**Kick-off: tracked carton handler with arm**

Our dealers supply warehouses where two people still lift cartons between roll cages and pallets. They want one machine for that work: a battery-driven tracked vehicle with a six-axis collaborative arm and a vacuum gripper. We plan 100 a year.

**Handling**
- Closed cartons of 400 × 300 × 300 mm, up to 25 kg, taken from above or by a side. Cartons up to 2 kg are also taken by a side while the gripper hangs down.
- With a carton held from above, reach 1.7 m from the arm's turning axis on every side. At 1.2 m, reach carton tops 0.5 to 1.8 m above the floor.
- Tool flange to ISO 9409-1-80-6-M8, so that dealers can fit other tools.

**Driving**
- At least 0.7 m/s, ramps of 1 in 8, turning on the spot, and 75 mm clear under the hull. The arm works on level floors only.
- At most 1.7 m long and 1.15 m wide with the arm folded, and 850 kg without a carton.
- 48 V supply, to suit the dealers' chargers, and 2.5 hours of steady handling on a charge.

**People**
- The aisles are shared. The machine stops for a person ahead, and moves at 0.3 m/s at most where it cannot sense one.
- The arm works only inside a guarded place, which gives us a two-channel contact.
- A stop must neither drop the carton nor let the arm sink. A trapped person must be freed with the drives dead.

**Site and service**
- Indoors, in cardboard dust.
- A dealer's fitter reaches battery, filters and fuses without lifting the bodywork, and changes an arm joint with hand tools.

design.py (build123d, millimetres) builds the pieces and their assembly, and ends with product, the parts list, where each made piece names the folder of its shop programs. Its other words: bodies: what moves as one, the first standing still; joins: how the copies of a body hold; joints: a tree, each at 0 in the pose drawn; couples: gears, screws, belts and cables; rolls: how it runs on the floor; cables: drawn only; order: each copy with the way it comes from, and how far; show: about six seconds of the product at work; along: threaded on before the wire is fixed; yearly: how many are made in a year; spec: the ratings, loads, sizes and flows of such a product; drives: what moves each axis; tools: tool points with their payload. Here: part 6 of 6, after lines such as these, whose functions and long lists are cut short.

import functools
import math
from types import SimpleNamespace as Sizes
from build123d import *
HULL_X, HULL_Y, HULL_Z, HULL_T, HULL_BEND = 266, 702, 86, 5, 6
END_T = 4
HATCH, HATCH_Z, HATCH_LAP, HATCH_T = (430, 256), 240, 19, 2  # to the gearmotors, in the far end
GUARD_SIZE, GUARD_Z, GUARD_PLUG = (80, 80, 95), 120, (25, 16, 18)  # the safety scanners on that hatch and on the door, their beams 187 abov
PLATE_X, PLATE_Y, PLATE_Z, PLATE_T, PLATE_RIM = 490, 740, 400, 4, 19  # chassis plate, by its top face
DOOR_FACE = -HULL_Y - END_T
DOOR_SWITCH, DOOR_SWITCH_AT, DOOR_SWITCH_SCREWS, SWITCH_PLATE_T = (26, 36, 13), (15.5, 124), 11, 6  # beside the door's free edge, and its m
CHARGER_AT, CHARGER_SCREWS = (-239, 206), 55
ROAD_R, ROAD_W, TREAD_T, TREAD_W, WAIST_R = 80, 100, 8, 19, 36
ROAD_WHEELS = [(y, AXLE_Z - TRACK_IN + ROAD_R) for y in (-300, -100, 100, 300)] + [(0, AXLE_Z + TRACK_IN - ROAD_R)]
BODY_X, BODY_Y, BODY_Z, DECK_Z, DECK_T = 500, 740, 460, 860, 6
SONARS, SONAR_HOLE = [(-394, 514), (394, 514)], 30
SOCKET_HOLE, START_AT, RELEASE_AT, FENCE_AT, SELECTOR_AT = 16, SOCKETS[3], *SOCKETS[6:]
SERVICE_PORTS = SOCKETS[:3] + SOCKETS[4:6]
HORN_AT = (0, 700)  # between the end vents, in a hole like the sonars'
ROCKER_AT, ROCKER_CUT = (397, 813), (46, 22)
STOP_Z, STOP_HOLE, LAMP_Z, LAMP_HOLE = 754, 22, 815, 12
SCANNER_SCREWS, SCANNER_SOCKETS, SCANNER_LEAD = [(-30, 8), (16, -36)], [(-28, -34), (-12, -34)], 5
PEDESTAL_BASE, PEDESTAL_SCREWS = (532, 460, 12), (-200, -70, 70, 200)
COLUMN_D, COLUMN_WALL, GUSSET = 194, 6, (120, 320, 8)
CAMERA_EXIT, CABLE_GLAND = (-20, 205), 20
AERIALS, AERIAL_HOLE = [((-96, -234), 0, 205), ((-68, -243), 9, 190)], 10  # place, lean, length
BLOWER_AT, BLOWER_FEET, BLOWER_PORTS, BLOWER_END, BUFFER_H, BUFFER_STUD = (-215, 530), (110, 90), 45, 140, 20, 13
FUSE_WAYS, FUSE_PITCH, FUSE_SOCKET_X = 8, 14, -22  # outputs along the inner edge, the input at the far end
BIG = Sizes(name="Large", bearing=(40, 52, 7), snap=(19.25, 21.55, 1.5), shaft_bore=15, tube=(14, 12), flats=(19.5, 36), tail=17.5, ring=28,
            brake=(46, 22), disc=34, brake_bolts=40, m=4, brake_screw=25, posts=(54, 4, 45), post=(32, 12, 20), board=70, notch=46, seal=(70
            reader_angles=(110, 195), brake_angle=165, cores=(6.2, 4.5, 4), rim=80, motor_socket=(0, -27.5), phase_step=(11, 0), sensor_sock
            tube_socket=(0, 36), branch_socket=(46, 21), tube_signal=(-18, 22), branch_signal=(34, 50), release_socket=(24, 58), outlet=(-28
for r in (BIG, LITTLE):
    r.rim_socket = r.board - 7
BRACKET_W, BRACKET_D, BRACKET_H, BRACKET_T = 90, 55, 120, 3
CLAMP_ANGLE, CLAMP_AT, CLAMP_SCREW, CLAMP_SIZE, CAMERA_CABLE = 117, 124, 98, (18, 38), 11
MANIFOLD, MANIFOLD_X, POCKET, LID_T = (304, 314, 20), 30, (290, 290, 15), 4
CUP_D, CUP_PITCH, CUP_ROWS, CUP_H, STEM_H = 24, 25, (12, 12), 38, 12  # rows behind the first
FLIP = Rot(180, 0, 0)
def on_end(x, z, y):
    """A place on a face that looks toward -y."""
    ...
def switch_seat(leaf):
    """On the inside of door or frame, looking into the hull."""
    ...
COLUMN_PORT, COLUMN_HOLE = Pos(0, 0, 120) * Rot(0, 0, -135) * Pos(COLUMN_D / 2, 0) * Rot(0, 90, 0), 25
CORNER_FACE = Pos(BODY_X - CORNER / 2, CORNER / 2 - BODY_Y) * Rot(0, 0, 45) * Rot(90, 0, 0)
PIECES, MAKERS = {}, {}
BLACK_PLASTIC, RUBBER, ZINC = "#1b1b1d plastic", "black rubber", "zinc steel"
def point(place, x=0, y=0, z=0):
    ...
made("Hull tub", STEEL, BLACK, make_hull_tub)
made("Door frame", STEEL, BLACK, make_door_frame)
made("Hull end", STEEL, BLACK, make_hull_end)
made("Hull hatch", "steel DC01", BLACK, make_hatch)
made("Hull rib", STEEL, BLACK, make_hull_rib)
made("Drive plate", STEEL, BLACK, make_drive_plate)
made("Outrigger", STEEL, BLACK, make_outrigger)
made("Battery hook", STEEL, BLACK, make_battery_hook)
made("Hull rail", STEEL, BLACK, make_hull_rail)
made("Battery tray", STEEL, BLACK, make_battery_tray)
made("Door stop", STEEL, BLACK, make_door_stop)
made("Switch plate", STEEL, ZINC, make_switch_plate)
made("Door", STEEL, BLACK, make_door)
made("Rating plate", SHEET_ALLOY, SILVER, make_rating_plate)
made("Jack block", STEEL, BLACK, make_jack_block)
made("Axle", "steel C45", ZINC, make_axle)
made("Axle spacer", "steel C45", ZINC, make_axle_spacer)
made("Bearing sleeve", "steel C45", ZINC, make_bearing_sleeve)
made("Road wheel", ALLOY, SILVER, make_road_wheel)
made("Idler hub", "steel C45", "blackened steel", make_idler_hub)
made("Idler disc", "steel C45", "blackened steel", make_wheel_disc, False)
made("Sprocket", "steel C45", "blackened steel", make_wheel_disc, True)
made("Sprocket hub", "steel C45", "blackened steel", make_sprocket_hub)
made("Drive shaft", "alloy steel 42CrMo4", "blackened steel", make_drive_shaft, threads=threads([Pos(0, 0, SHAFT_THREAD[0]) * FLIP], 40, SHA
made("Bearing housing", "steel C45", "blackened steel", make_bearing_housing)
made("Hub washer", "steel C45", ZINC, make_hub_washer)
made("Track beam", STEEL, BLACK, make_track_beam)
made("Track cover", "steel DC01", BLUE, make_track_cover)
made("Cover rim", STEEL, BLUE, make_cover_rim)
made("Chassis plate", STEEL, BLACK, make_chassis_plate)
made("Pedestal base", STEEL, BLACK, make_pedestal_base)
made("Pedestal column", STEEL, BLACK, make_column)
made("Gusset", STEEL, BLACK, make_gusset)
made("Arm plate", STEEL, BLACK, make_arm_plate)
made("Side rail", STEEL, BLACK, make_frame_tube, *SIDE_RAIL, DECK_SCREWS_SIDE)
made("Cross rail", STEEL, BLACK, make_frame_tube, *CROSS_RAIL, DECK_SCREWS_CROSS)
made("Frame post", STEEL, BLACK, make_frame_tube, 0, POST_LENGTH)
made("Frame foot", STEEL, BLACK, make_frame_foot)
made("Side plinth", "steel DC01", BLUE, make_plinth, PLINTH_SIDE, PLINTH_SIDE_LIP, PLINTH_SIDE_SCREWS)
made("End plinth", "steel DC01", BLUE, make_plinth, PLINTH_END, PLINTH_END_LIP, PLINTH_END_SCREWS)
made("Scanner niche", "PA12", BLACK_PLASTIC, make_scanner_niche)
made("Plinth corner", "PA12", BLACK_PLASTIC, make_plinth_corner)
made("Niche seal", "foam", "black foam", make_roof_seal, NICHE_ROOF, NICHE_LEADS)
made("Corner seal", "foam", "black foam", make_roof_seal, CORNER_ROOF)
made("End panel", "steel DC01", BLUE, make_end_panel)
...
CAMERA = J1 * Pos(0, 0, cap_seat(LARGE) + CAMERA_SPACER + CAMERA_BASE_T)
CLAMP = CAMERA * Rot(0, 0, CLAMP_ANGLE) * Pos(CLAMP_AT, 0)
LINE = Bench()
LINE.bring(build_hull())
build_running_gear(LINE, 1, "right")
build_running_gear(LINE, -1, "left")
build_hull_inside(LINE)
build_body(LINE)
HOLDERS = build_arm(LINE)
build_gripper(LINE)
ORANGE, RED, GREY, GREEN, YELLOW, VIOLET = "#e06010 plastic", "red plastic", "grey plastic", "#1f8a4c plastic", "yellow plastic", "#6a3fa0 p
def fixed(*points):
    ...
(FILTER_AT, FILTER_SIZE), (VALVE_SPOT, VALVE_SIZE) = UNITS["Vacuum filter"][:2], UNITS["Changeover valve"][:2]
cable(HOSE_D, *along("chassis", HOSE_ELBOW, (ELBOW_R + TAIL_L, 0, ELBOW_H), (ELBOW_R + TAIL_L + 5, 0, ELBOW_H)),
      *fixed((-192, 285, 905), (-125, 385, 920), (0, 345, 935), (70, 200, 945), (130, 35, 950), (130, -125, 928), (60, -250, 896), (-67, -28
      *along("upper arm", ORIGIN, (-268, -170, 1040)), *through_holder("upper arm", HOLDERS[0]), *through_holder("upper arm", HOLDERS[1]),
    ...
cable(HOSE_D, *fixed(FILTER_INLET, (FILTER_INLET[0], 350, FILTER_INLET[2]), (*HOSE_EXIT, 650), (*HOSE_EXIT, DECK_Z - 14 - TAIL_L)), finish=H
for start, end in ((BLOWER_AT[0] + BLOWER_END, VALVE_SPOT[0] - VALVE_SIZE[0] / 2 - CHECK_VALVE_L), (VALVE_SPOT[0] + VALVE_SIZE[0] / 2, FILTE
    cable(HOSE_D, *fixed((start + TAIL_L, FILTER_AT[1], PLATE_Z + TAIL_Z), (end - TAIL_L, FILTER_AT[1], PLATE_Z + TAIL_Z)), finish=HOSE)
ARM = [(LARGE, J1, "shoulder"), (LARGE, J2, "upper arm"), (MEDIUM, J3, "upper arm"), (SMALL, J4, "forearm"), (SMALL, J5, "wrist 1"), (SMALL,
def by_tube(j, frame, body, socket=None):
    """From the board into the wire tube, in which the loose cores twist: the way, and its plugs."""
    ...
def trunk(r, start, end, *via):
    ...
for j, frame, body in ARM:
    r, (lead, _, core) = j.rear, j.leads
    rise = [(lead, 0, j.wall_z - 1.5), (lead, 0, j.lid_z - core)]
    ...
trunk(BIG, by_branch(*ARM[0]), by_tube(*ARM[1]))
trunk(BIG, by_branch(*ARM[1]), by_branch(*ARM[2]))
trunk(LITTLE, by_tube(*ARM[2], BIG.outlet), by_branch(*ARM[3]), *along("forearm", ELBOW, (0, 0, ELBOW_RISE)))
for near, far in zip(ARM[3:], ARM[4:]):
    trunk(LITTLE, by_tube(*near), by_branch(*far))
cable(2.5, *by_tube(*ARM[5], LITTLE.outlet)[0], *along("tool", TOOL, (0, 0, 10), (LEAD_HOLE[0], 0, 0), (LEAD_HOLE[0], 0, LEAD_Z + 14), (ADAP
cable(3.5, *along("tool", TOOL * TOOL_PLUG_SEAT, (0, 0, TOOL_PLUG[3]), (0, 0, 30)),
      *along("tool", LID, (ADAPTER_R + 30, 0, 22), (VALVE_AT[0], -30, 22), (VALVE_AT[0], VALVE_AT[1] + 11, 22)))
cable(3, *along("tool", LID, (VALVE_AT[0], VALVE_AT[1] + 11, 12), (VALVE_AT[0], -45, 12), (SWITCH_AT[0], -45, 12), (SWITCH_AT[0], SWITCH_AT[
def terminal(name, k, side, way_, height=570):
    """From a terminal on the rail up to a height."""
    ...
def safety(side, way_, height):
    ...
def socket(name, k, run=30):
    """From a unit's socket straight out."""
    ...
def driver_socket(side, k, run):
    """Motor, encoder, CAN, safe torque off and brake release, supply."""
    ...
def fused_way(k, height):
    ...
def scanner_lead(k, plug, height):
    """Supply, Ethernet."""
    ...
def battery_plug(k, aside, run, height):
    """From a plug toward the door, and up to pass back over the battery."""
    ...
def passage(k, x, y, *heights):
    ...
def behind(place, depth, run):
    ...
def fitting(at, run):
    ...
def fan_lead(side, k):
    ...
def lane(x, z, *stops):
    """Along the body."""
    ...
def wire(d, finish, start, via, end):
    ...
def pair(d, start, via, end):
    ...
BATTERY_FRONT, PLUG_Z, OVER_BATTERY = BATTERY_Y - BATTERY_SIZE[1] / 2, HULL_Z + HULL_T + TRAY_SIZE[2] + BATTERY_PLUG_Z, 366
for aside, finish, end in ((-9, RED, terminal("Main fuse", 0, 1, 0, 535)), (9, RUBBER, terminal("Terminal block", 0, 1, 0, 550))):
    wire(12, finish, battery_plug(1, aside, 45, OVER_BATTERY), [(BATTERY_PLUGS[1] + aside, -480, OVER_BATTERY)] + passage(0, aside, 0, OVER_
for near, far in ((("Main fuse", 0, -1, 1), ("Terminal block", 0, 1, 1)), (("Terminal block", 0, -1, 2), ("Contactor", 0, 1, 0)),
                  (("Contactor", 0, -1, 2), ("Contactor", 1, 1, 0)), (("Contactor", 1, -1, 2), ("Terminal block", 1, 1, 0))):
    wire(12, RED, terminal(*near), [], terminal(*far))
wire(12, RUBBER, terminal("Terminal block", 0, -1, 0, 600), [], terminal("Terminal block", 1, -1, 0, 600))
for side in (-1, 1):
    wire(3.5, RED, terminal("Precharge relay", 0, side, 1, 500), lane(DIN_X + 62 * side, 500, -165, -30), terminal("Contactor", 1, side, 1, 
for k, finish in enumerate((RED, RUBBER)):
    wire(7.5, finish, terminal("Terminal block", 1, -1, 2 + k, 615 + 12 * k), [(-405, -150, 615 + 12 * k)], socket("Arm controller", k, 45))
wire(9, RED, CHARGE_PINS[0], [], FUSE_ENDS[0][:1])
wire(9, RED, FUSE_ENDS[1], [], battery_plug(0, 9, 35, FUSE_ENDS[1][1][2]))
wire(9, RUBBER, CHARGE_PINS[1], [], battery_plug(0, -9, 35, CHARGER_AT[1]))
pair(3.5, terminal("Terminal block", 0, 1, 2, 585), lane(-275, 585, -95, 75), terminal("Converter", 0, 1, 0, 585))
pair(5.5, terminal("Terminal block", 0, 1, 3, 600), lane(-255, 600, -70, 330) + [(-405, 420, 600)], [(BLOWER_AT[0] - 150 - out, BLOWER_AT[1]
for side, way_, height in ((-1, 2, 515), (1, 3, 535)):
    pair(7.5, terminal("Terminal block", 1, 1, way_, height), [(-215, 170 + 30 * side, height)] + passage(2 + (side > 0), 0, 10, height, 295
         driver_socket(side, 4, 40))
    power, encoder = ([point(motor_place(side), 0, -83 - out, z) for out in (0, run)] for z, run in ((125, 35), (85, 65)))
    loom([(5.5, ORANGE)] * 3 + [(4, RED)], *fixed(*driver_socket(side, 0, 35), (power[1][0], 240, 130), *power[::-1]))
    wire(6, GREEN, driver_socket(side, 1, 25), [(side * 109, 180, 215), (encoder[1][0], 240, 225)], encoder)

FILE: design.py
for k, finish, run in ((2, GREEN, 18), (3, YELLOW, 18)):
    ends = [driver_socket(side, k, run) for side in (-1, 1)]
    wire(5, finish, ends[0], [(x, y, 210 + 15 * k) for _, (x, y, _) in ends], ends[1])
wire(5, GREEN, driver_socket(1, 2, 32), [(135, 187, 290), (70, 60, 352)], battery_plug(2, -10, 22, 352))
wire(5, GREEN, battery_plug(2, 0, 22, OVER_BATTERY), [(80, -480, OVER_BATTERY)] + passage(1, -8, 0, OVER_BATTERY, 440), socket("Computer", 0, 35))
wire(4, GREEN, socket("Inertial sensor", 1, 20), [(-290, 385, 450)] + passage(2, 12, -10, 450, 275) + [(-135, 187, 275)], driver_socket(-1, 2, 32))
wire(4, GREY, battery_plug(2, 10, 22, OVER_BATTERY), [(90, -480, OVER_BATTERY)] + passage(1, 8, 8, OVER_BATTERY, 700) + [(330, -560, 780), (385, -690, 780)],
     behind(on_end(*ROCKER_AT, -BODY_Y), 24, 16))

# 24 V
pair(4.5, terminal("Converter", 0, 1, 1, 555), [(-230, 330, 555), (20, 400, 555), (20, 600, 555)], fused_way(FUSE_WAYS, 555))
wire(5, GREY, fused_way(0, 512), lane(246, 512, 615, -250), socket("Computer", 3))
wire(4, GREY, fused_way(1, 575), [(167, 480, 575), (-120, 365, 575), (-270, 290, 575)], safety(1, 7, 575))
wire(4, GREY, fused_way(2, 660), [(153, 480, 660), (-60, 375, 660), (-360, 375, 660)], fan_lead(-1, 1))
wire(4, GREY, fused_way(3, 670), [(139, 480, 670), (370, 400, 670)], fan_lead(1, 1))
for side in (-1, 1):
    wire(4, GREY, fan_lead(side, 0), lane(side * 412, 690, -300, 280), fan_lead(side, 1))
wire(SCANNER_LEAD, GREY, fused_way(4, 500), [(60, 625, 500), (45, 420, 500), (-60, 380, 500), (-416, 385, 500), (-416, -640, 500)], scanner_lead(0, 0, 500))
wire(SCANNER_LEAD, GREY, fused_way(5, 480), [(150, 680, 480)], scanner_lead(1, 0, 480))
wire(4, GREY, fused_way(6, 510), [(36, 615, 510), (30, 430, 510), (-70, 395, 510), (-340, 408, 460)], socket("Inertial sensor", 0, 35))
wire(4, GREY, fused_way(7, 522), [(100, 622, 522), (215, 622, 522), (232, 330, 522), (304, 300, 450)], socket("Radio router", 0))

# Stop circuit
wire(6, YELLOW, safety(-1, 7, 720), [(-395, 200, 720), (-395, -520, 720), (330, -640, 740)], behind(Pos(0, 0, STOP_Z) * CORNER_FACE, 28, 50))
wire(4, GREY, fitting(START_AT, 50), [(300, -600, 705), (-365, -510, 705), (-365, 200, 705)], safety(-1, 6, 705))
wire(4, GREY, behind(Pos(0, 0, LAMP_Z) * CORNER_FACE, 18, 16), [(435, -700, 780)], fitting(START_AT, 25))
wire(5, YELLOW, fitting(FENCE_AT, 45), [(300, -640, 650)] + lane(-392, 650, -640, 150), safety(-1, 2, 650))
GUARD_BACK = on_end(0, GUARD_Z + GUARD_PLUG[0], HULL_Y + END_T + HATCH_T) * FLIP
wire(6, YELLOW, behind(GUARD_BACK, GUARD_PLUG[2], 80), [(0, 480, 340)] + passage(2, 0, -19, 340, 505), safety(1, 6, 505))
# The rear scanner's lead rises beside the door's hinge, and crosses above the battery's way out
REAR_PLUG = behind(on_end(0, GUARD_Z + GUARD_PLUG[0], DOOR_FACE), GUARD_PLUG[2], 20)
cable(6, *along("door", ORIGIN, *REAR_PLUG, (196, -692, GUARD_Z + GUARD_PLUG[0])),
      *fixed((199, -684, 374), *lane(-217, 374, -684, -300), *passage(0, -14, 13, 374, 485), *lane(-402, 485, -300, 185), *safety(-1, 4, 485)[::-1]), finish=YELLOW)
wire(4, YELLOW, behind(on_end(CHARGER_AT[0], CHARGER_AT[1] - 9, DOOR_FACE), 20, 14), [],
     [point(switch_seat(1), 0, -DOOR_SWITCH[1] / 2 - out, DOOR_SWITCH[2] / 2) for out in (0, 18)])
wire(4, YELLOW, behind(on_end(CHARGER_AT[0], CHARGER_AT[1] + 9, DOOR_FACE), 20, 16),
     [(-205, -650, 225)] + lane(-205, 355, -620, -300) + passage(0, 0, 17, 355, 500) + lane(-280, 500, -215, 170), safety(1, 3, 500))
wire(3, YELLOW, terminal("Terminal block", 0, -1, 3, 560), lane(-400, 560, -95, 150), safety(-1, 0, 560))
wire(6, YELLOW, safety(1, 4, 670), lane(-240, 670, 180, -240) + [(-167, -315, 670)], socket("Arm controller", 2, 25))
wire(5, YELLOW, safety(1, 5, 490), passage(2, -12, -10, 490, 310) + [(-161, 187, 310)], driver_socket(-1, 3, 32))
for k, coil in enumerate((("Contactor", 1, 1, 3), ("Contactor", 0, 1, 3), ("Precharge relay", 0, 1, 0))):
    wire(3, GREY, safety(1, k, 630 + 8 * k), [], terminal(*coil, 630 + 8 * k))

# Brake release
pair(3, terminal("Terminal block", 0, -1, 1, 540), [(-385, -200, 540), (-385, -330, 680), (-300, -560, 680), (300, -600, 720)], fitting(RELEASE_AT, 60))
wire(4, VIOLET, fitting(RELEASE_AT, 25), [(345, -697, 680)], fitting(SELECTOR_AT, 25))
wire(4, VIOLET, fitting(SELECTOR_AT, 60), [(170, -560, 600)] + passage(1, 0, -15, 600, 360) + [(161, 187, 360)], driver_socket(1, 3, 32))

# Signals
wire(SCANNER_LEAD, GREEN, socket("Radio router", 4, 45), [(417, 280, 490), (417, -648, 490), (-380, -660, 490)], scanner_lead(0, 1, 490))
wire(SCANNER_LEAD, GREEN, socket("Radio router", 5), [(417, 320, 480), (417, 625, 480)], scanner_lead(1, 1, 480))
wire(5, GREY, socket("Computer", 8), lane(395, 520, -250, 330) + [(215, 440, 535)], [(VALVE_SPOT[0], VALVE_SPOT[1] - out, PLATE_Z + VALVE_SIZE[2] + 30) for out in (26, 70)])
wire(4, GREY, socket("Computer", 8, 22), lane(386, 505, -250, 315) + [(-120, 345, 530)], [(BLOWER_AT[0] - 75, BLOWER_AT[1] - out, PLATE_Z + BUFFER_H + 150) for out in (66, 120)])
for k, y in enumerate((-BODY_Y, BODY_Y)):
    backs = [behind(Pos(x, y, z) * Rot(90 - 180 * k, 0, 0), 30, 25) for x, z in SONARS]
    wire(4, GREY, backs[0], [], backs[1])
    wire(4, GREY, backs[1], [(414, 640 if k else -600, 545), (414, -230 if k else -330, 545)], socket("Computer", 5 + k, 30 + 20 * k))
wire(5, GREEN, socket("Computer", 1, 45), [(160, -300, 500)], socket("Arm controller", 5, 40))
wire(5, GREEN, socket("Computer", 4, 55), [(290, -180, 445), (275, 275, 445)], socket("Radio router", 1, 45))
for k, (at, _, _) in enumerate(AERIALS):
    wire(3, RUBBER, socket("Radio router", 2 + k), [(365 + 20 * k, 265, 775), (215, at[1] - 30, 775)], [(*at, z) for z in (DECK_Z - 16, 775)])
for k, at in enumerate(SERVICE_PORTS):
    wire(4, GREY, fitting(at, 30), lane(340 - 5 * k, 520, -610, -305), socket("Computer", 2, 35))
wire(4, GREY, behind(on_end(*HORN_AT, -BODY_Y), 30, 25), lane(315, 520, -610, -305), socket("Computer", 2, 35))

COLUMN_WAY = Pos(0, 0, PLATE_Z + PEDESTAL_BASE[2]) * COLUMN_PORT
ARM_POWER, ARM_SIGNAL = socket("Arm controller", 3, 70), socket("Arm controller", 4)
ARM_PLUGS = [along("chassis", Pos(*ARM_POWER[0]), (x, 0, 0)) for x in (-5, 5)] + [fixed(ARM_SIGNAL[0]), fixed(*fitting(SELECTOR_AT, 45), (140, -560, 590), (130, -300, 540))]
trunk(BIG, (fixed(*ARM_POWER), ARM_PLUGS), by_tube(*ARM[0]), *fixed(point(COLUMN_WAY, 0, 0, 100), point(COLUMN_WAY, 0, 0, -COLUMN_D / 2)))

# The camera's two leads meet in a sleeve at the clamp. That hangs down the J1 housing and lies slack round the base under the hose.
for k in (-1, 1):
    cable(5, *along("shoulder", CAMERA, (4 * k, 26, BRACKET_H / 2), (4 * k - 5, 70 + 12 * k, 55 + 6 * k)), *along("shoulder", CLAMP, (0, 2.6 * k, 10), (0, 2.6 * k, 5)), hangs=True)
LYING = DECK_Z + CAMERA_CABLE / 2 + 2
cable(CAMERA_CABLE, *along("shoulder", CLAMP, (0, 0, 5), (0, 0, 5 - CLAMP_SIZE[1])), *along("shoulder", ORIGIN, (4, -126, 1100), (2, -132, 1015)),
      *fixed((-2, -150, 945), (25, -182, 888), (88, -165, LYING + 2), (140, -70, LYING), (125, 75, LYING), (55, 215, LYING), (-10, 325, LYING + 2),
             (-90, 325, 885), (-70, 250, 950), (*CAMERA_EXIT, 910), (*CAMERA_EXIT, DECK_Z - 14)), hangs=True)
wire(CAMERA_CABLE, RUBBER, [(*CAMERA_EXIT, z) for z in (DECK_Z - 14, 740)], [(240, 130, 740), (353, -280, 740)], socket("Computer", 7, 60))


def drive_to(distance):
    """The road wheels run on the inside of the tracks."""
    turn = round(math.degrees(distance / ROAD_R))
    return {"roll": distance, **{f"{side} wheel {k + 1}": turn for side in ("right", "left") for k in range(len(ROAD_WHEELS))}}

@functools.cache
def piece(name):
    return MAKERS[name]()


def copies(name):
    return [place * piece(name) for place in PLACES[name]]


if __name__ == "__main__":
    assembly = Compound(children=[
        *copies("Hull tub"),  # Hull tub
        *copies("Battery tray"),  # Battery tray
        *copies("Clinch nut M8"),  # Clinch nut M8
        *copies("Battery hook"),  # Battery hook
        *copies("Hull rib"),  # Hull rib
        *copies("Door frame"),  # Door frame
        *copies("Door stop"),  # Door stop
        *copies("Hull end"),  # Hull end
        *copies("Hull rail"),  # Hull rail
        *copies("Drive plate"),  # Drive plate
        *copies("Jack block"),  # Jack block
        *copies("Outrigger"),  # Outrigger
        *copies("Bearing housing"),  # Bearing housing
        *copies("Taper bearing cone"),  # Taper bearing cone
        *copies("Taper bearing cup"),  # Taper bearing cup
        *copies("Shaft seal"),  # Shaft seal
        *copies("Drive shaft"),  # Drive shaft
        *copies("Lock nut"),  # Lock nut
        *copies("Set screw M6x8"),  # Set screw M6x8
        *copies("Hub key"),  # Hub key
        *copies("Gearbox key"),  # Gearbox key
        *copies("Road wheel"),  # Road wheel
        *copies("Wheel tread"),  # Wheel tread
        *copies("Bearing 6205 inner ring"),  # Bearing 6205 inner ring
        *copies("Bearing 6205 outer ring"),  # Bearing 6205 outer ring
        *copies("Bearing sleeve"),  # Bearing sleeve
        *copies("Axle"),  # Axle
        *copies("Axle spacer"),  # Axle spacer
        *copies("Screw M12x25"),  # Screw M12x25
        *copies("Idler hub"),  # Idler hub
        *copies("Idler disc"),  # Idler disc
        *copies("Screw M10x35"),  # Screw M10x35
        *copies("Washer M12"),  # Washer M12
        *copies("Hexagon screw M12x25"),  # Hexagon screw M12x25
        *copies("Gearbox"),  # Gearbox
        *copies("Gearbox output"),  # Gearbox output
        *copies("Track motor"),  # Track motor
        *copies("Screw M10x45"),  # Screw M10x45
        *copies("Sprocket hub"),  # Sprocket hub
        *copies("Sprocket"),  # Sprocket
        *copies("Hub washer"),  # Hub washer
        *copies("Track beam"),  # Track beam
        *copies("Screw M12x30"),  # Screw M12x30
        *copies("Nut M10"),  # Nut M10
        *copies("Hexagon screw M10x160"),  # Hexagon screw M10x160
        *copies("Track"),  # Track
        *copies("Standoff M8x22"),  # Standoff M8x22
        *copies("Rubber buffer"),  # Rubber buffer
        *copies("Track cover"),  # Track cover
        *copies("Cover rim"),  # Cover rim
        *copies("Screw M8x12"),  # Screw M8x12
        *copies("Track driver"),  # Track driver
        *copies("Screw M4x8"),  # Screw M4x8
        *copies("Hull hatch"),  # Hull hatch
        *copies("Safety scanner"),  # Safety scanner
        *copies("Button screw M5x10"),  # Button screw M5x10
        *copies("Button screw M4x6"),  # Button screw M4x6
        *copies("Charge fuse"),  # Charge fuse
        *copies("Door switch"),  # Door switch
        *copies("Switch plate"),  # Switch plate
        *copies("Battery"),  # Battery
        *copies("Screw M8x16"),  # Screw M8x16
        *copies("Charge socket"),  # Charge socket
        *copies("Button screw M4x8"),  # Button screw M4x8
        *copies("Door"),  # Door
        *copies("Rating plate"),  # Rating plate
        *copies("Button screw M3x6"),  # Button screw M3x6
        *copies("Door magnet"),  # Door magnet
        *copies("Lock case"),  # Lock case
        *copies("Lock handle"),  # Lock handle
        *copies("Panel nut M19"),  # Panel nut M19
        *copies("Hinge frame leaf"),  # Hinge frame leaf
        *copies("Hinge door leaf"),  # Hinge door leaf
        *copies("Lock tongue"),  # Lock tongue
        *copies("Chassis plate"),  # Chassis plate
        *copies("Edge grommet"),  # Edge grommet
        *copies("Pedestal base"),  # Pedestal base
        *copies("Pedestal column"),  # Pedestal column
        *copies("Gusset"),  # Gusset
        *copies("Arm plate"),  # Arm plate
        *copies("Dowel 8x20"),  # Dowel 8x20
        *copies("Column grommet"),  # Column grommet
        *copies("Arm controller"),  # Arm controller
        *copies("Computer"),  # Computer
        *copies("Radio router"),  # Radio router
        *copies("Inertial sensor"),  # Inertial sensor
        *copies("Vacuum filter"),  # Vacuum filter
        *copies("Changeover valve"),  # Changeover valve
        *copies("Non-return valve"),  # Non-return valve
        *copies("Blower"),  # Blower
        *copies("Relief valve"),  # Relief valve
        *copies("Hose cuff"),  # Hose cuff
        *copies("Hose clip"),  # Hose clip
        *copies("Mounting rail"),  # Mounting rail
        *copies("Main fuse"),  # Main fuse
        *copies("Precharge relay"),  # Precharge relay
        *copies("Terminal block"),  # Terminal block
        *copies("Contactor"),  # Contactor
        *copies("Converter"),  # Converter
        *copies("Safety controller"),  # Safety controller
        *copies("Standoff M3x12"),  # Standoff M3x12
        *copies("Fuse board"),  # Fuse board
        *copies("Laser scanner"),  # Laser scanner
        *copies("Side plinth"),  # Side plinth
        *copies("End plinth"),  # End plinth
        *copies("Scanner niche"),  # Scanner niche
        *copies("Plinth corner"),  # Plinth corner
        *copies("Side plinth seal"),  # Side plinth seal
        *copies("End plinth seal"),  # End plinth seal
        *copies("Niche seal"),  # Niche seal
        *copies("Corner seal"),  # Corner seal
        *copies("Side rail"),  # Side rail
        *copies("Cross rail"),  # Cross rail
        *copies("Frame post"),  # Frame post
        *copies("Frame foot"),  # Frame foot
        *copies("Rivet nut M5"),  # Rivet nut M5
        *copies("Tube plug"),  # Tube plug
        *copies("End panel"),  # End panel
        *copies("Right panel"),  # Right panel
        *copies("Left panel"),  # Left panel
        *copies("Nose panel"),  # Nose panel
        *copies("Fan plate"),  # Fan plate
        *copies("Filter magnet"),  # Filter magnet
        *copies("Filter mat"),  # Filter mat
        *copies("Ultrasonic sensor"),  # Ultrasonic sensor
        *copies("Panel nut M30"),  # Panel nut M30
        *copies("Warning horn"),  # Warning horn
        *copies("Start button"),  # Start button
        *copies("Panel nut M16"),  # Panel nut M16
        *copies("Release button"),  # Release button
        *copies("Release selector"),  # Release selector
        *copies("Service socket"),  # Service socket
        *copies("Status lamp"),  # Status lamp
        *copies("Panel nut M12"),  # Panel nut M12
        *copies("Stop collar"),  # Stop collar
        *copies("Stop head"),  # Stop head
        *copies("Panel nut M22"),  # Panel nut M22
        *copies("Rocker frame"),  # Rocker frame
        *copies("Rocker"),  # Rocker
        *copies("Fan"),  # Fan
        *copies("Button screw M5x12"),  # Button screw M5x12
        *copies("Deck seal"),  # Deck seal
        *copies("Deck insert"),  # Deck insert
        *copies("Deck strip"),  # Deck strip
        *copies("Countersunk screw M5x12"),  # Countersunk screw M5x12
        *copies("Hose elbow"),  # Hose elbow
        *copies("Panel nut M40"),  # Panel nut M40
        *copies("Cable gland"),  # Cable gland
        *copies("Panel nut M20"),  # Panel nut M20
        *copies("Deck"),  # Deck
        *copies("Straight aerial"),  # Straight aerial
        *copies("Panel nut M10"),  # Panel nut M10
        *copies("Tilted aerial"),  # Tilted aerial
        *copies("Deck lid"),  # Deck lid
        *copies("Countersunk screw M5x20"),  # Countersunk screw M5x20
        *copies("Nose hatch"),  # Nose hatch
        *copies("Button screw M5x16"),  # Button screw M5x16
        *copies("Arm base"),  # Arm base
        *copies("Screw M12x35"),  # Screw M12x35
        *copies("Large housing"),  # Large housing
        *copies("Large motor shaft"),  # Large motor shaft
        *copies("Large rotor"),  # Large rotor
        *copies("Large motor sleeve"),  # Large motor sleeve
        *copies("Large stator"),  # Large stator
        *copies("Large windings"),  # Large windings
        *copies("Bearing 6808 inner ring"),  # Bearing 6808 inner ring
        *copies("Bearing 6808 outer ring"),  # Bearing 6808 outer ring
        *copies("Large snap ring"),  # Large snap ring
        *copies("Large seal holder"),  # Large seal holder
        *copies("Large lip seal"),  # Large lip seal
        *copies("Large circular spline"),  # Large circular spline
        *copies("Large roller inner ring"),  # Large roller inner ring
        *copies("Large roller outer ring"),  # Large roller outer ring
        *copies("Large flexspline"),  # Large flexspline
        *copies("Large wave generator"),  # Large wave generator
        *copies("Screw M8x60"),  # Screw M8x60
        *copies("Screw M5x25"),  # Screw M5x25
        *copies("Large glide ring"),  # Large glide ring
        *copies("Large output flange"),  # Large output flange
        *copies("Large wave spring"),  # Large wave spring
        *copies("Large wire tube"),  # Large wire tube
        *copies("Dowel 5x10"),  # Dowel 5x10
        *copies("Screw M8x50"),  # Screw M8x50
        *copies("Medium brake"),  # Medium brake
        *copies("Medium brake disc"),  # Medium brake disc
        *copies("Screw M4x25"),  # Screw M4x25
        *copies("Large motor encoder ring"),  # Large motor encoder ring
        *copies("Set screw M3x6"),  # Set screw M3x6
        *copies("Heat block"),  # Heat block
        *copies("Screw M4x40"),  # Screw M4x40
        *copies("Gap pad"),  # Gap pad
        *copies("Standoff M4x32"),  # Standoff M4x32
        *copies("Large encoder plate"),  # Large encoder plate
        *copies("Large tube bush"),  # Large tube bush
        *copies("Encoder reader"),  # Encoder reader
        *copies("Standoff M4x12"),  # Standoff M4x12
        *copies("Large output encoder ring"),  # Large output encoder ring
        *copies("Large driver board"),  # Large driver board
        *copies("Standoff M4x20"),  # Standoff M4x20
        *copies("Large cable plate"),  # Large cable plate
        *copies("Standoff M6x145"),  # Standoff M6x145
        *copies("Large cap gasket"),  # Large cap gasket
        *copies("Large cap"),  # Large cap
        *copies("Cap sleeve M6"),  # Cap sleeve M6
        *copies("Camera spacer"),  # Camera spacer
        *copies("Camera base"),  # Camera base
        *copies("Screw M6x40"),  # Screw M6x40
        *copies("Countersunk screw M6x18"),  # Countersunk screw M6x18
        *copies("Large seam ring"),  # Large seam ring
        *copies("Type plate"),  # Type plate
        *copies("Large brake"),  # Large brake
        *copies("Large brake disc"),  # Large brake disc
        *copies("Screw M6x12"),  # Screw M6x12
        *copies("Upper arm tube"),  # Upper arm tube
        *copies("Shoulder cone"),  # Shoulder cone
        *copies("Elbow collar"),  # Elbow collar
        *copies("Button screw M3x10"),  # Button screw M3x10
        *copies("Medium housing"),  # Medium housing
        *copies("Medium motor shaft"),  # Medium motor shaft
        *copies("Medium rotor"),  # Medium rotor
        *copies("Medium motor sleeve"),  # Medium motor sleeve
        *copies("Medium stator"),  # Medium stator
        *copies("Medium windings"),  # Medium windings
        *copies("Medium seal holder"),  # Medium seal holder
        *copies("Medium circular spline"),  # Medium circular spline
        *copies("Medium roller inner ring"),  # Medium roller inner ring
        *copies("Medium roller outer ring"),  # Medium roller outer ring
        *copies("Medium flexspline"),  # Medium flexspline
        *copies("Medium wave generator"),  # Medium wave generator
        *copies("Screw M6x50"),  # Screw M6x50
        *copies("Screw M4x20"),  # Screw M4x20
        *copies("Medium glide ring"),  # Medium glide ring
        *copies("Medium output flange"),  # Medium output flange
        *copies("Medium wire tube"),  # Medium wire tube
        *copies("Standoff M5x115"),  # Standoff M5x115
        *copies("Medium cap gasket"),  # Medium cap gasket
        *copies("Medium cap"),  # Medium cap
        *copies("Cap sleeve M5"),  # Cap sleeve M5
        *copies("Screw M5x10"),  # Screw M5x10
        *copies("Medium seam ring"),  # Medium seam ring
        *copies("Forearm tube"),  # Forearm tube
        *copies("Forearm elbow"),  # Forearm elbow
        *copies("Wrist cuff"),  # Wrist cuff
        *copies("Countersunk screw M6x20"),  # Countersunk screw M6x20
        *copies("Elbow seam ring"),  # Elbow seam ring
        *copies("Small housing"),  # Small housing
        *copies("Small motor shaft"),  # Small motor shaft
        *copies("Small rotor"),  # Small rotor
        *copies("Small motor sleeve"),  # Small motor sleeve
        *copies("Small stator"),  # Small stator
        *copies("Small windings"),  # Small windings
        *copies("Bearing 6805 inner ring"),  # Bearing 6805 inner ring
        *copies("Bearing 6805 outer ring"),  # Bearing 6805 outer ring
        *copies("Small snap ring"),  # Small snap ring
        *copies("Small seal holder"),  # Small seal holder
        *copies("Small lip seal"),  # Small lip seal
        *copies("Small circular spline"),  # Small circular spline
        *copies("Small roller inner ring"),  # Small roller inner ring
        *copies("Small roller outer ring"),  # Small roller outer ring
        *copies("Small flexspline"),  # Small flexspline
        *copies("Small wave generator"),  # Small wave generator
        *copies("Screw M4x35"),  # Screw M4x35
        *copies("Screw M3x12"),  # Screw M3x12
        *copies("Small glide ring"),  # Small glide ring
        *copies("Small output flange"),  # Small output flange
        *copies("Small wave spring"),  # Small wave spring
        *copies("Small tube hub"),  # Small tube hub
        *copies("Countersunk screw M3x10"),  # Countersunk screw M3x10
        *copies("Small wire tube"),  # Small wire tube
        *copies("Screw M4x30"),  # Screw M4x30
        *copies("Small brake"),  # Small brake
        *copies("Small brake disc"),  # Small brake disc
        *copies("Screw M3x20"),  # Screw M3x20
        *copies("Small motor encoder ring"),  # Small motor encoder ring
        *copies("Standoff M3x23"),  # Standoff M3x23
        *copies("Small encoder plate"),  # Small encoder plate
        *copies("Small tube bush"),  # Small tube bush
        *copies("Small output encoder ring"),  # Small output encoder ring
        *copies("Small driver board"),  # Small driver board
        *copies("Standoff M3x15"),  # Standoff M3x15
        *copies("Small cable plate"),  # Small cable plate
        *copies("Standoff M3x75"),  # Standoff M3x75
        *copies("Small cap gasket"),  # Small cap gasket
        *copies("Small cap"),  # Small cap
        *copies("Cap sleeve M3"),  # Cap sleeve M3
        *copies("Screw M3x8"),  # Screw M3x8
        *copies("Countersunk screw M4x12"),  # Countersunk screw M4x12
        *copies("Small seam ring"),  # Small seam ring
        *copies("Tool flange"),  # Tool flange
        *copies("Gripper adapter"),  # Gripper adapter
        *copies("Screw M8x20"),  # Screw M8x20
        *copies("Swivel ring"),  # Swivel ring
        *copies("Swivel O-ring"),  # Swivel O-ring
        *copies("Hose port"),  # Hose port
        *copies("Port O-ring"),  # Port O-ring
        *copies("Adapter band"),  # Adapter band
        *copies("Button screw M4x12"),  # Button screw M4x12
        *copies("Tool socket"),  # Tool socket
        *copies("Camera bracket"),  # Camera bracket
        *copies("Camera"),  # Camera
        *copies("Cable clamp"),  # Cable clamp
        *copies("Upper arm saddle"),  # Upper arm saddle
        *copies("Upper arm band"),  # Upper arm band
        *copies("Hose cap"),  # Hose cap
        *copies("Tapping screw"),  # Tapping screw
        *copies("Forearm saddle"),  # Forearm saddle
        *copies("Forearm band"),  # Forearm band
        *copies("Port clamp"),  # Port clamp
        *copies("Duct O-ring"),  # Duct O-ring
        *copies("Head plate"),  # Head plate
        *copies("Screw M6x20"),  # Screw M6x20
        *copies("Manifold lid"),  # Manifold lid
        *copies("Release valve"),  # Release valve
        *copies("Pressure switch"),  # Pressure switch
        *copies("Air duct"),  # Air duct
        *copies("Gripper post"),  # Gripper post
        *copies("Side cup bar"),  # Side cup bar
        *copies("Sealing washer"),  # Sealing washer
        *copies("Screw M6x16"),  # Screw M6x16
        *copies("Manifold seal"),  # Manifold seal
        *copies("Manifold"),  # Manifold
        *copies("Screw M4x12"),  # Screw M4x12
        *copies("Carton rest"),  # Carton rest
        *copies("Cup stem"),  # Cup stem
        *copies("Suction cup"),  # Suction cup
        *copies("Side cup"),  # Side cup
        *copies("Carton"),  # Carton
    ])

product = {
    "name": "Tracked carton handler with a six-axis arm",
    "yearly": 100,
    "pieces": PIECES,
    "bodies": BODIES,
    "joins": JOINS,
    "joints": JOINTS,
    "couples": COUPLES,
    "drives": DRIVES,
    # The carton's 25 kg come on top of the gripper's 7, and the tool point is the middle of the cups' lips. With the tool level, the middle of a
    #   carton is 513 from J5's axis.
    "tools": [{"on": "Manifold-1", "at": point(LID, MANIFOLD_X, 0, -LID_T - MANIFOLD[2] - STEM_H - CUP_H), "payload_kg": 25}],
    "rolls": {"along": [0, 1, 0], "wheels": [["right track", "Sprocket-1"], ["left track", "Sprocket-2"]]},

    # Rails. 48 V from the battery (200 A) by 35 mm2 through the 160 A fuse to the first terminal block. The rocker works the battery's own contactor;
    #   for service, the battery's power plug is pulled behind the door. The charge socket (70 A) has 2 x 16 mm2 and a fuse of 80 A.
    #   The first block feeds the blower (25 A, fuse 40, 6 mm2), the converter (11 A, fuse 20, 2.5 mm2), the enable line (2 A, fuse 3) and the brake
    #   release (1 A, fuse 2), so a stop leaves the vacuum on. 24 V, 20 A by 4 mm2 from the converter to the fuse board.
    #   48 V for the drives runs on through both contactors to the second block: arm controller (80 A peak) and two track drivers (set to draw 40 A),
    #   each by 10 mm2 on a fuse of 50 A. All together draw 198 A at most. The precharge relay bridges the second contactor before that closes.
    # Stop. The stop button's two contacts, the two outputs of each safety scanner, the socket for the work place's fence or light curtain and the start
    #   button go to the safety controller, which also feeds those scanners. It signals the arm controller and the track drivers, which ramp down; after
    #   0.8 s, whatever they do, its delayed contacts open the enable line and the track drivers' safe torque off, and drop both contactors.
    #   The enable line (48 V, yellow) runs through the arm controller to every joint. It feeds the gate drivers and the brake coils, so torque
    #   goes and the springs apply the brakes even while a falling load keeps the drives' rail up. The track drivers drop their brakes likewise.
    #   The safety scanners look ahead and back, 187 above the floor and wider than the tracks. Backing and turning on the spot are held to 0.3 m/s by the
    #   drivers' safe speed limit, and the arm runs only while the fence's circuit is shut. The two corner lidars map and warn; no stop rests on them.
    #   The charge socket's lid switch goes to the safety controller too: until the lid is latched, which a plug prevents, the tracks have no torque.
    #   The battery door's switch is in series with it, so an open door does the same.
    #   A safety scanner, too, stops only the tracks, by their safe torque off: the contactors stay in, so that the arm can work beside a pallet.
    # Brake release (violet). It works with the drives dead, and needs no controller. The selector picks one joint or both tracks; while the button
    #   is held, it gives 48 V to the brake coils and a return to the picked one alone. Seven cores climb the arm, two to a plug on each board, where
    #   a diode keeps them from logic and gate drivers. A link is propped before its brake is let go.
    # Tracks. Each driver has three orange cores of 6 mm2 to its motor (40 A, 100 A peak), a red pair to the brake and a green cable to the encoder;
    #   CAN runs computer, battery, drivers, inertial sensor.
    # Arm. Two loose cores (48 V, 10 mm2, XT90) and a thin yellow cable (enable line and CAN) run from their plugs on the arm controller up the
    #   column and from board to board through the hollow shafts. At J3 a fuse of 20 A feeds the wrist's cores of 2.5 mm2, and at J6 one of 1 A
    #   the tool socket in the adapter, where the gripper's lead is plugged in; its vent valve's node reads the vacuum switch. The J6 board ends the bus.
    #   Each joint's board drives its motor (orange) and its brake (red, 48 V), and reads both absolute encoders and the windings' thermistor (grey).
    #   Phase currents, rated and peak: J1 and J2 50 and 71 A in 6 mm2, J3 30 and 44 A in 4 mm2, wrist 11 and 17 A in 1.5 mm2.
    # Air. Cups, manifold, duct, adapter, swivel ring, port, hose, elbow, filter, changeover valve, non-return valve, blower with the relief valve on its inlet.
    #   The blower runs on until it is told to stop; if it fails, the non-return valve shuts the vacuum in. The computer lets a carton go by
    #   switching the changeover valve, which vents the hose; the vent valve at the gripper hastens that.
    # Fuse board. Ways 1 to 8: computer, safety controller, left fans, right fans, both lidars, inertial sensor, router.
    #   The computer feeds and reads the camera, the four ultrasonic sensors and the service ports, reads the lidars' maps through the router,
    #   and sounds the horn from a stop until the carton is let go;
    #   the safety controller lights the lamp.
    "cables": CABLES,
    # Screws into metal are set with medium threadlocker, but for those of the deck's lid and the hatches; pipe threads with sealant.
    "order": LINE.steps,
    "show": [
        {"move": {**drive_to(400), "J1": 15, "J2": 25, "J3": -10, "J4": 15, "J6": -95}, "seconds": 1.5},
        {"move": {"J1": -70, "J2": 45, "J3": -20, "J4": 25, "J5": -15, "J6": -165}, "seconds": 1.5},
        {"move": {"J1": -70, "J2": 70, "J3": -22, "J4": 48, "J5": 0, "J6": -90}, "seconds": 1},
        {"move": {"J1": -50, "J2": 35, "J3": -25, "J4": 10, "J6": 20}, "seconds": 1},
        {"move": {**drive_to(0), "J1": 0, "J2": 0, "J3": 0, "J4": 0, "J6": 0}, "seconds": 1.4}],
    "spec": {"size": [1574, 1016, None], "grams": 650000, "volts": 48},
}
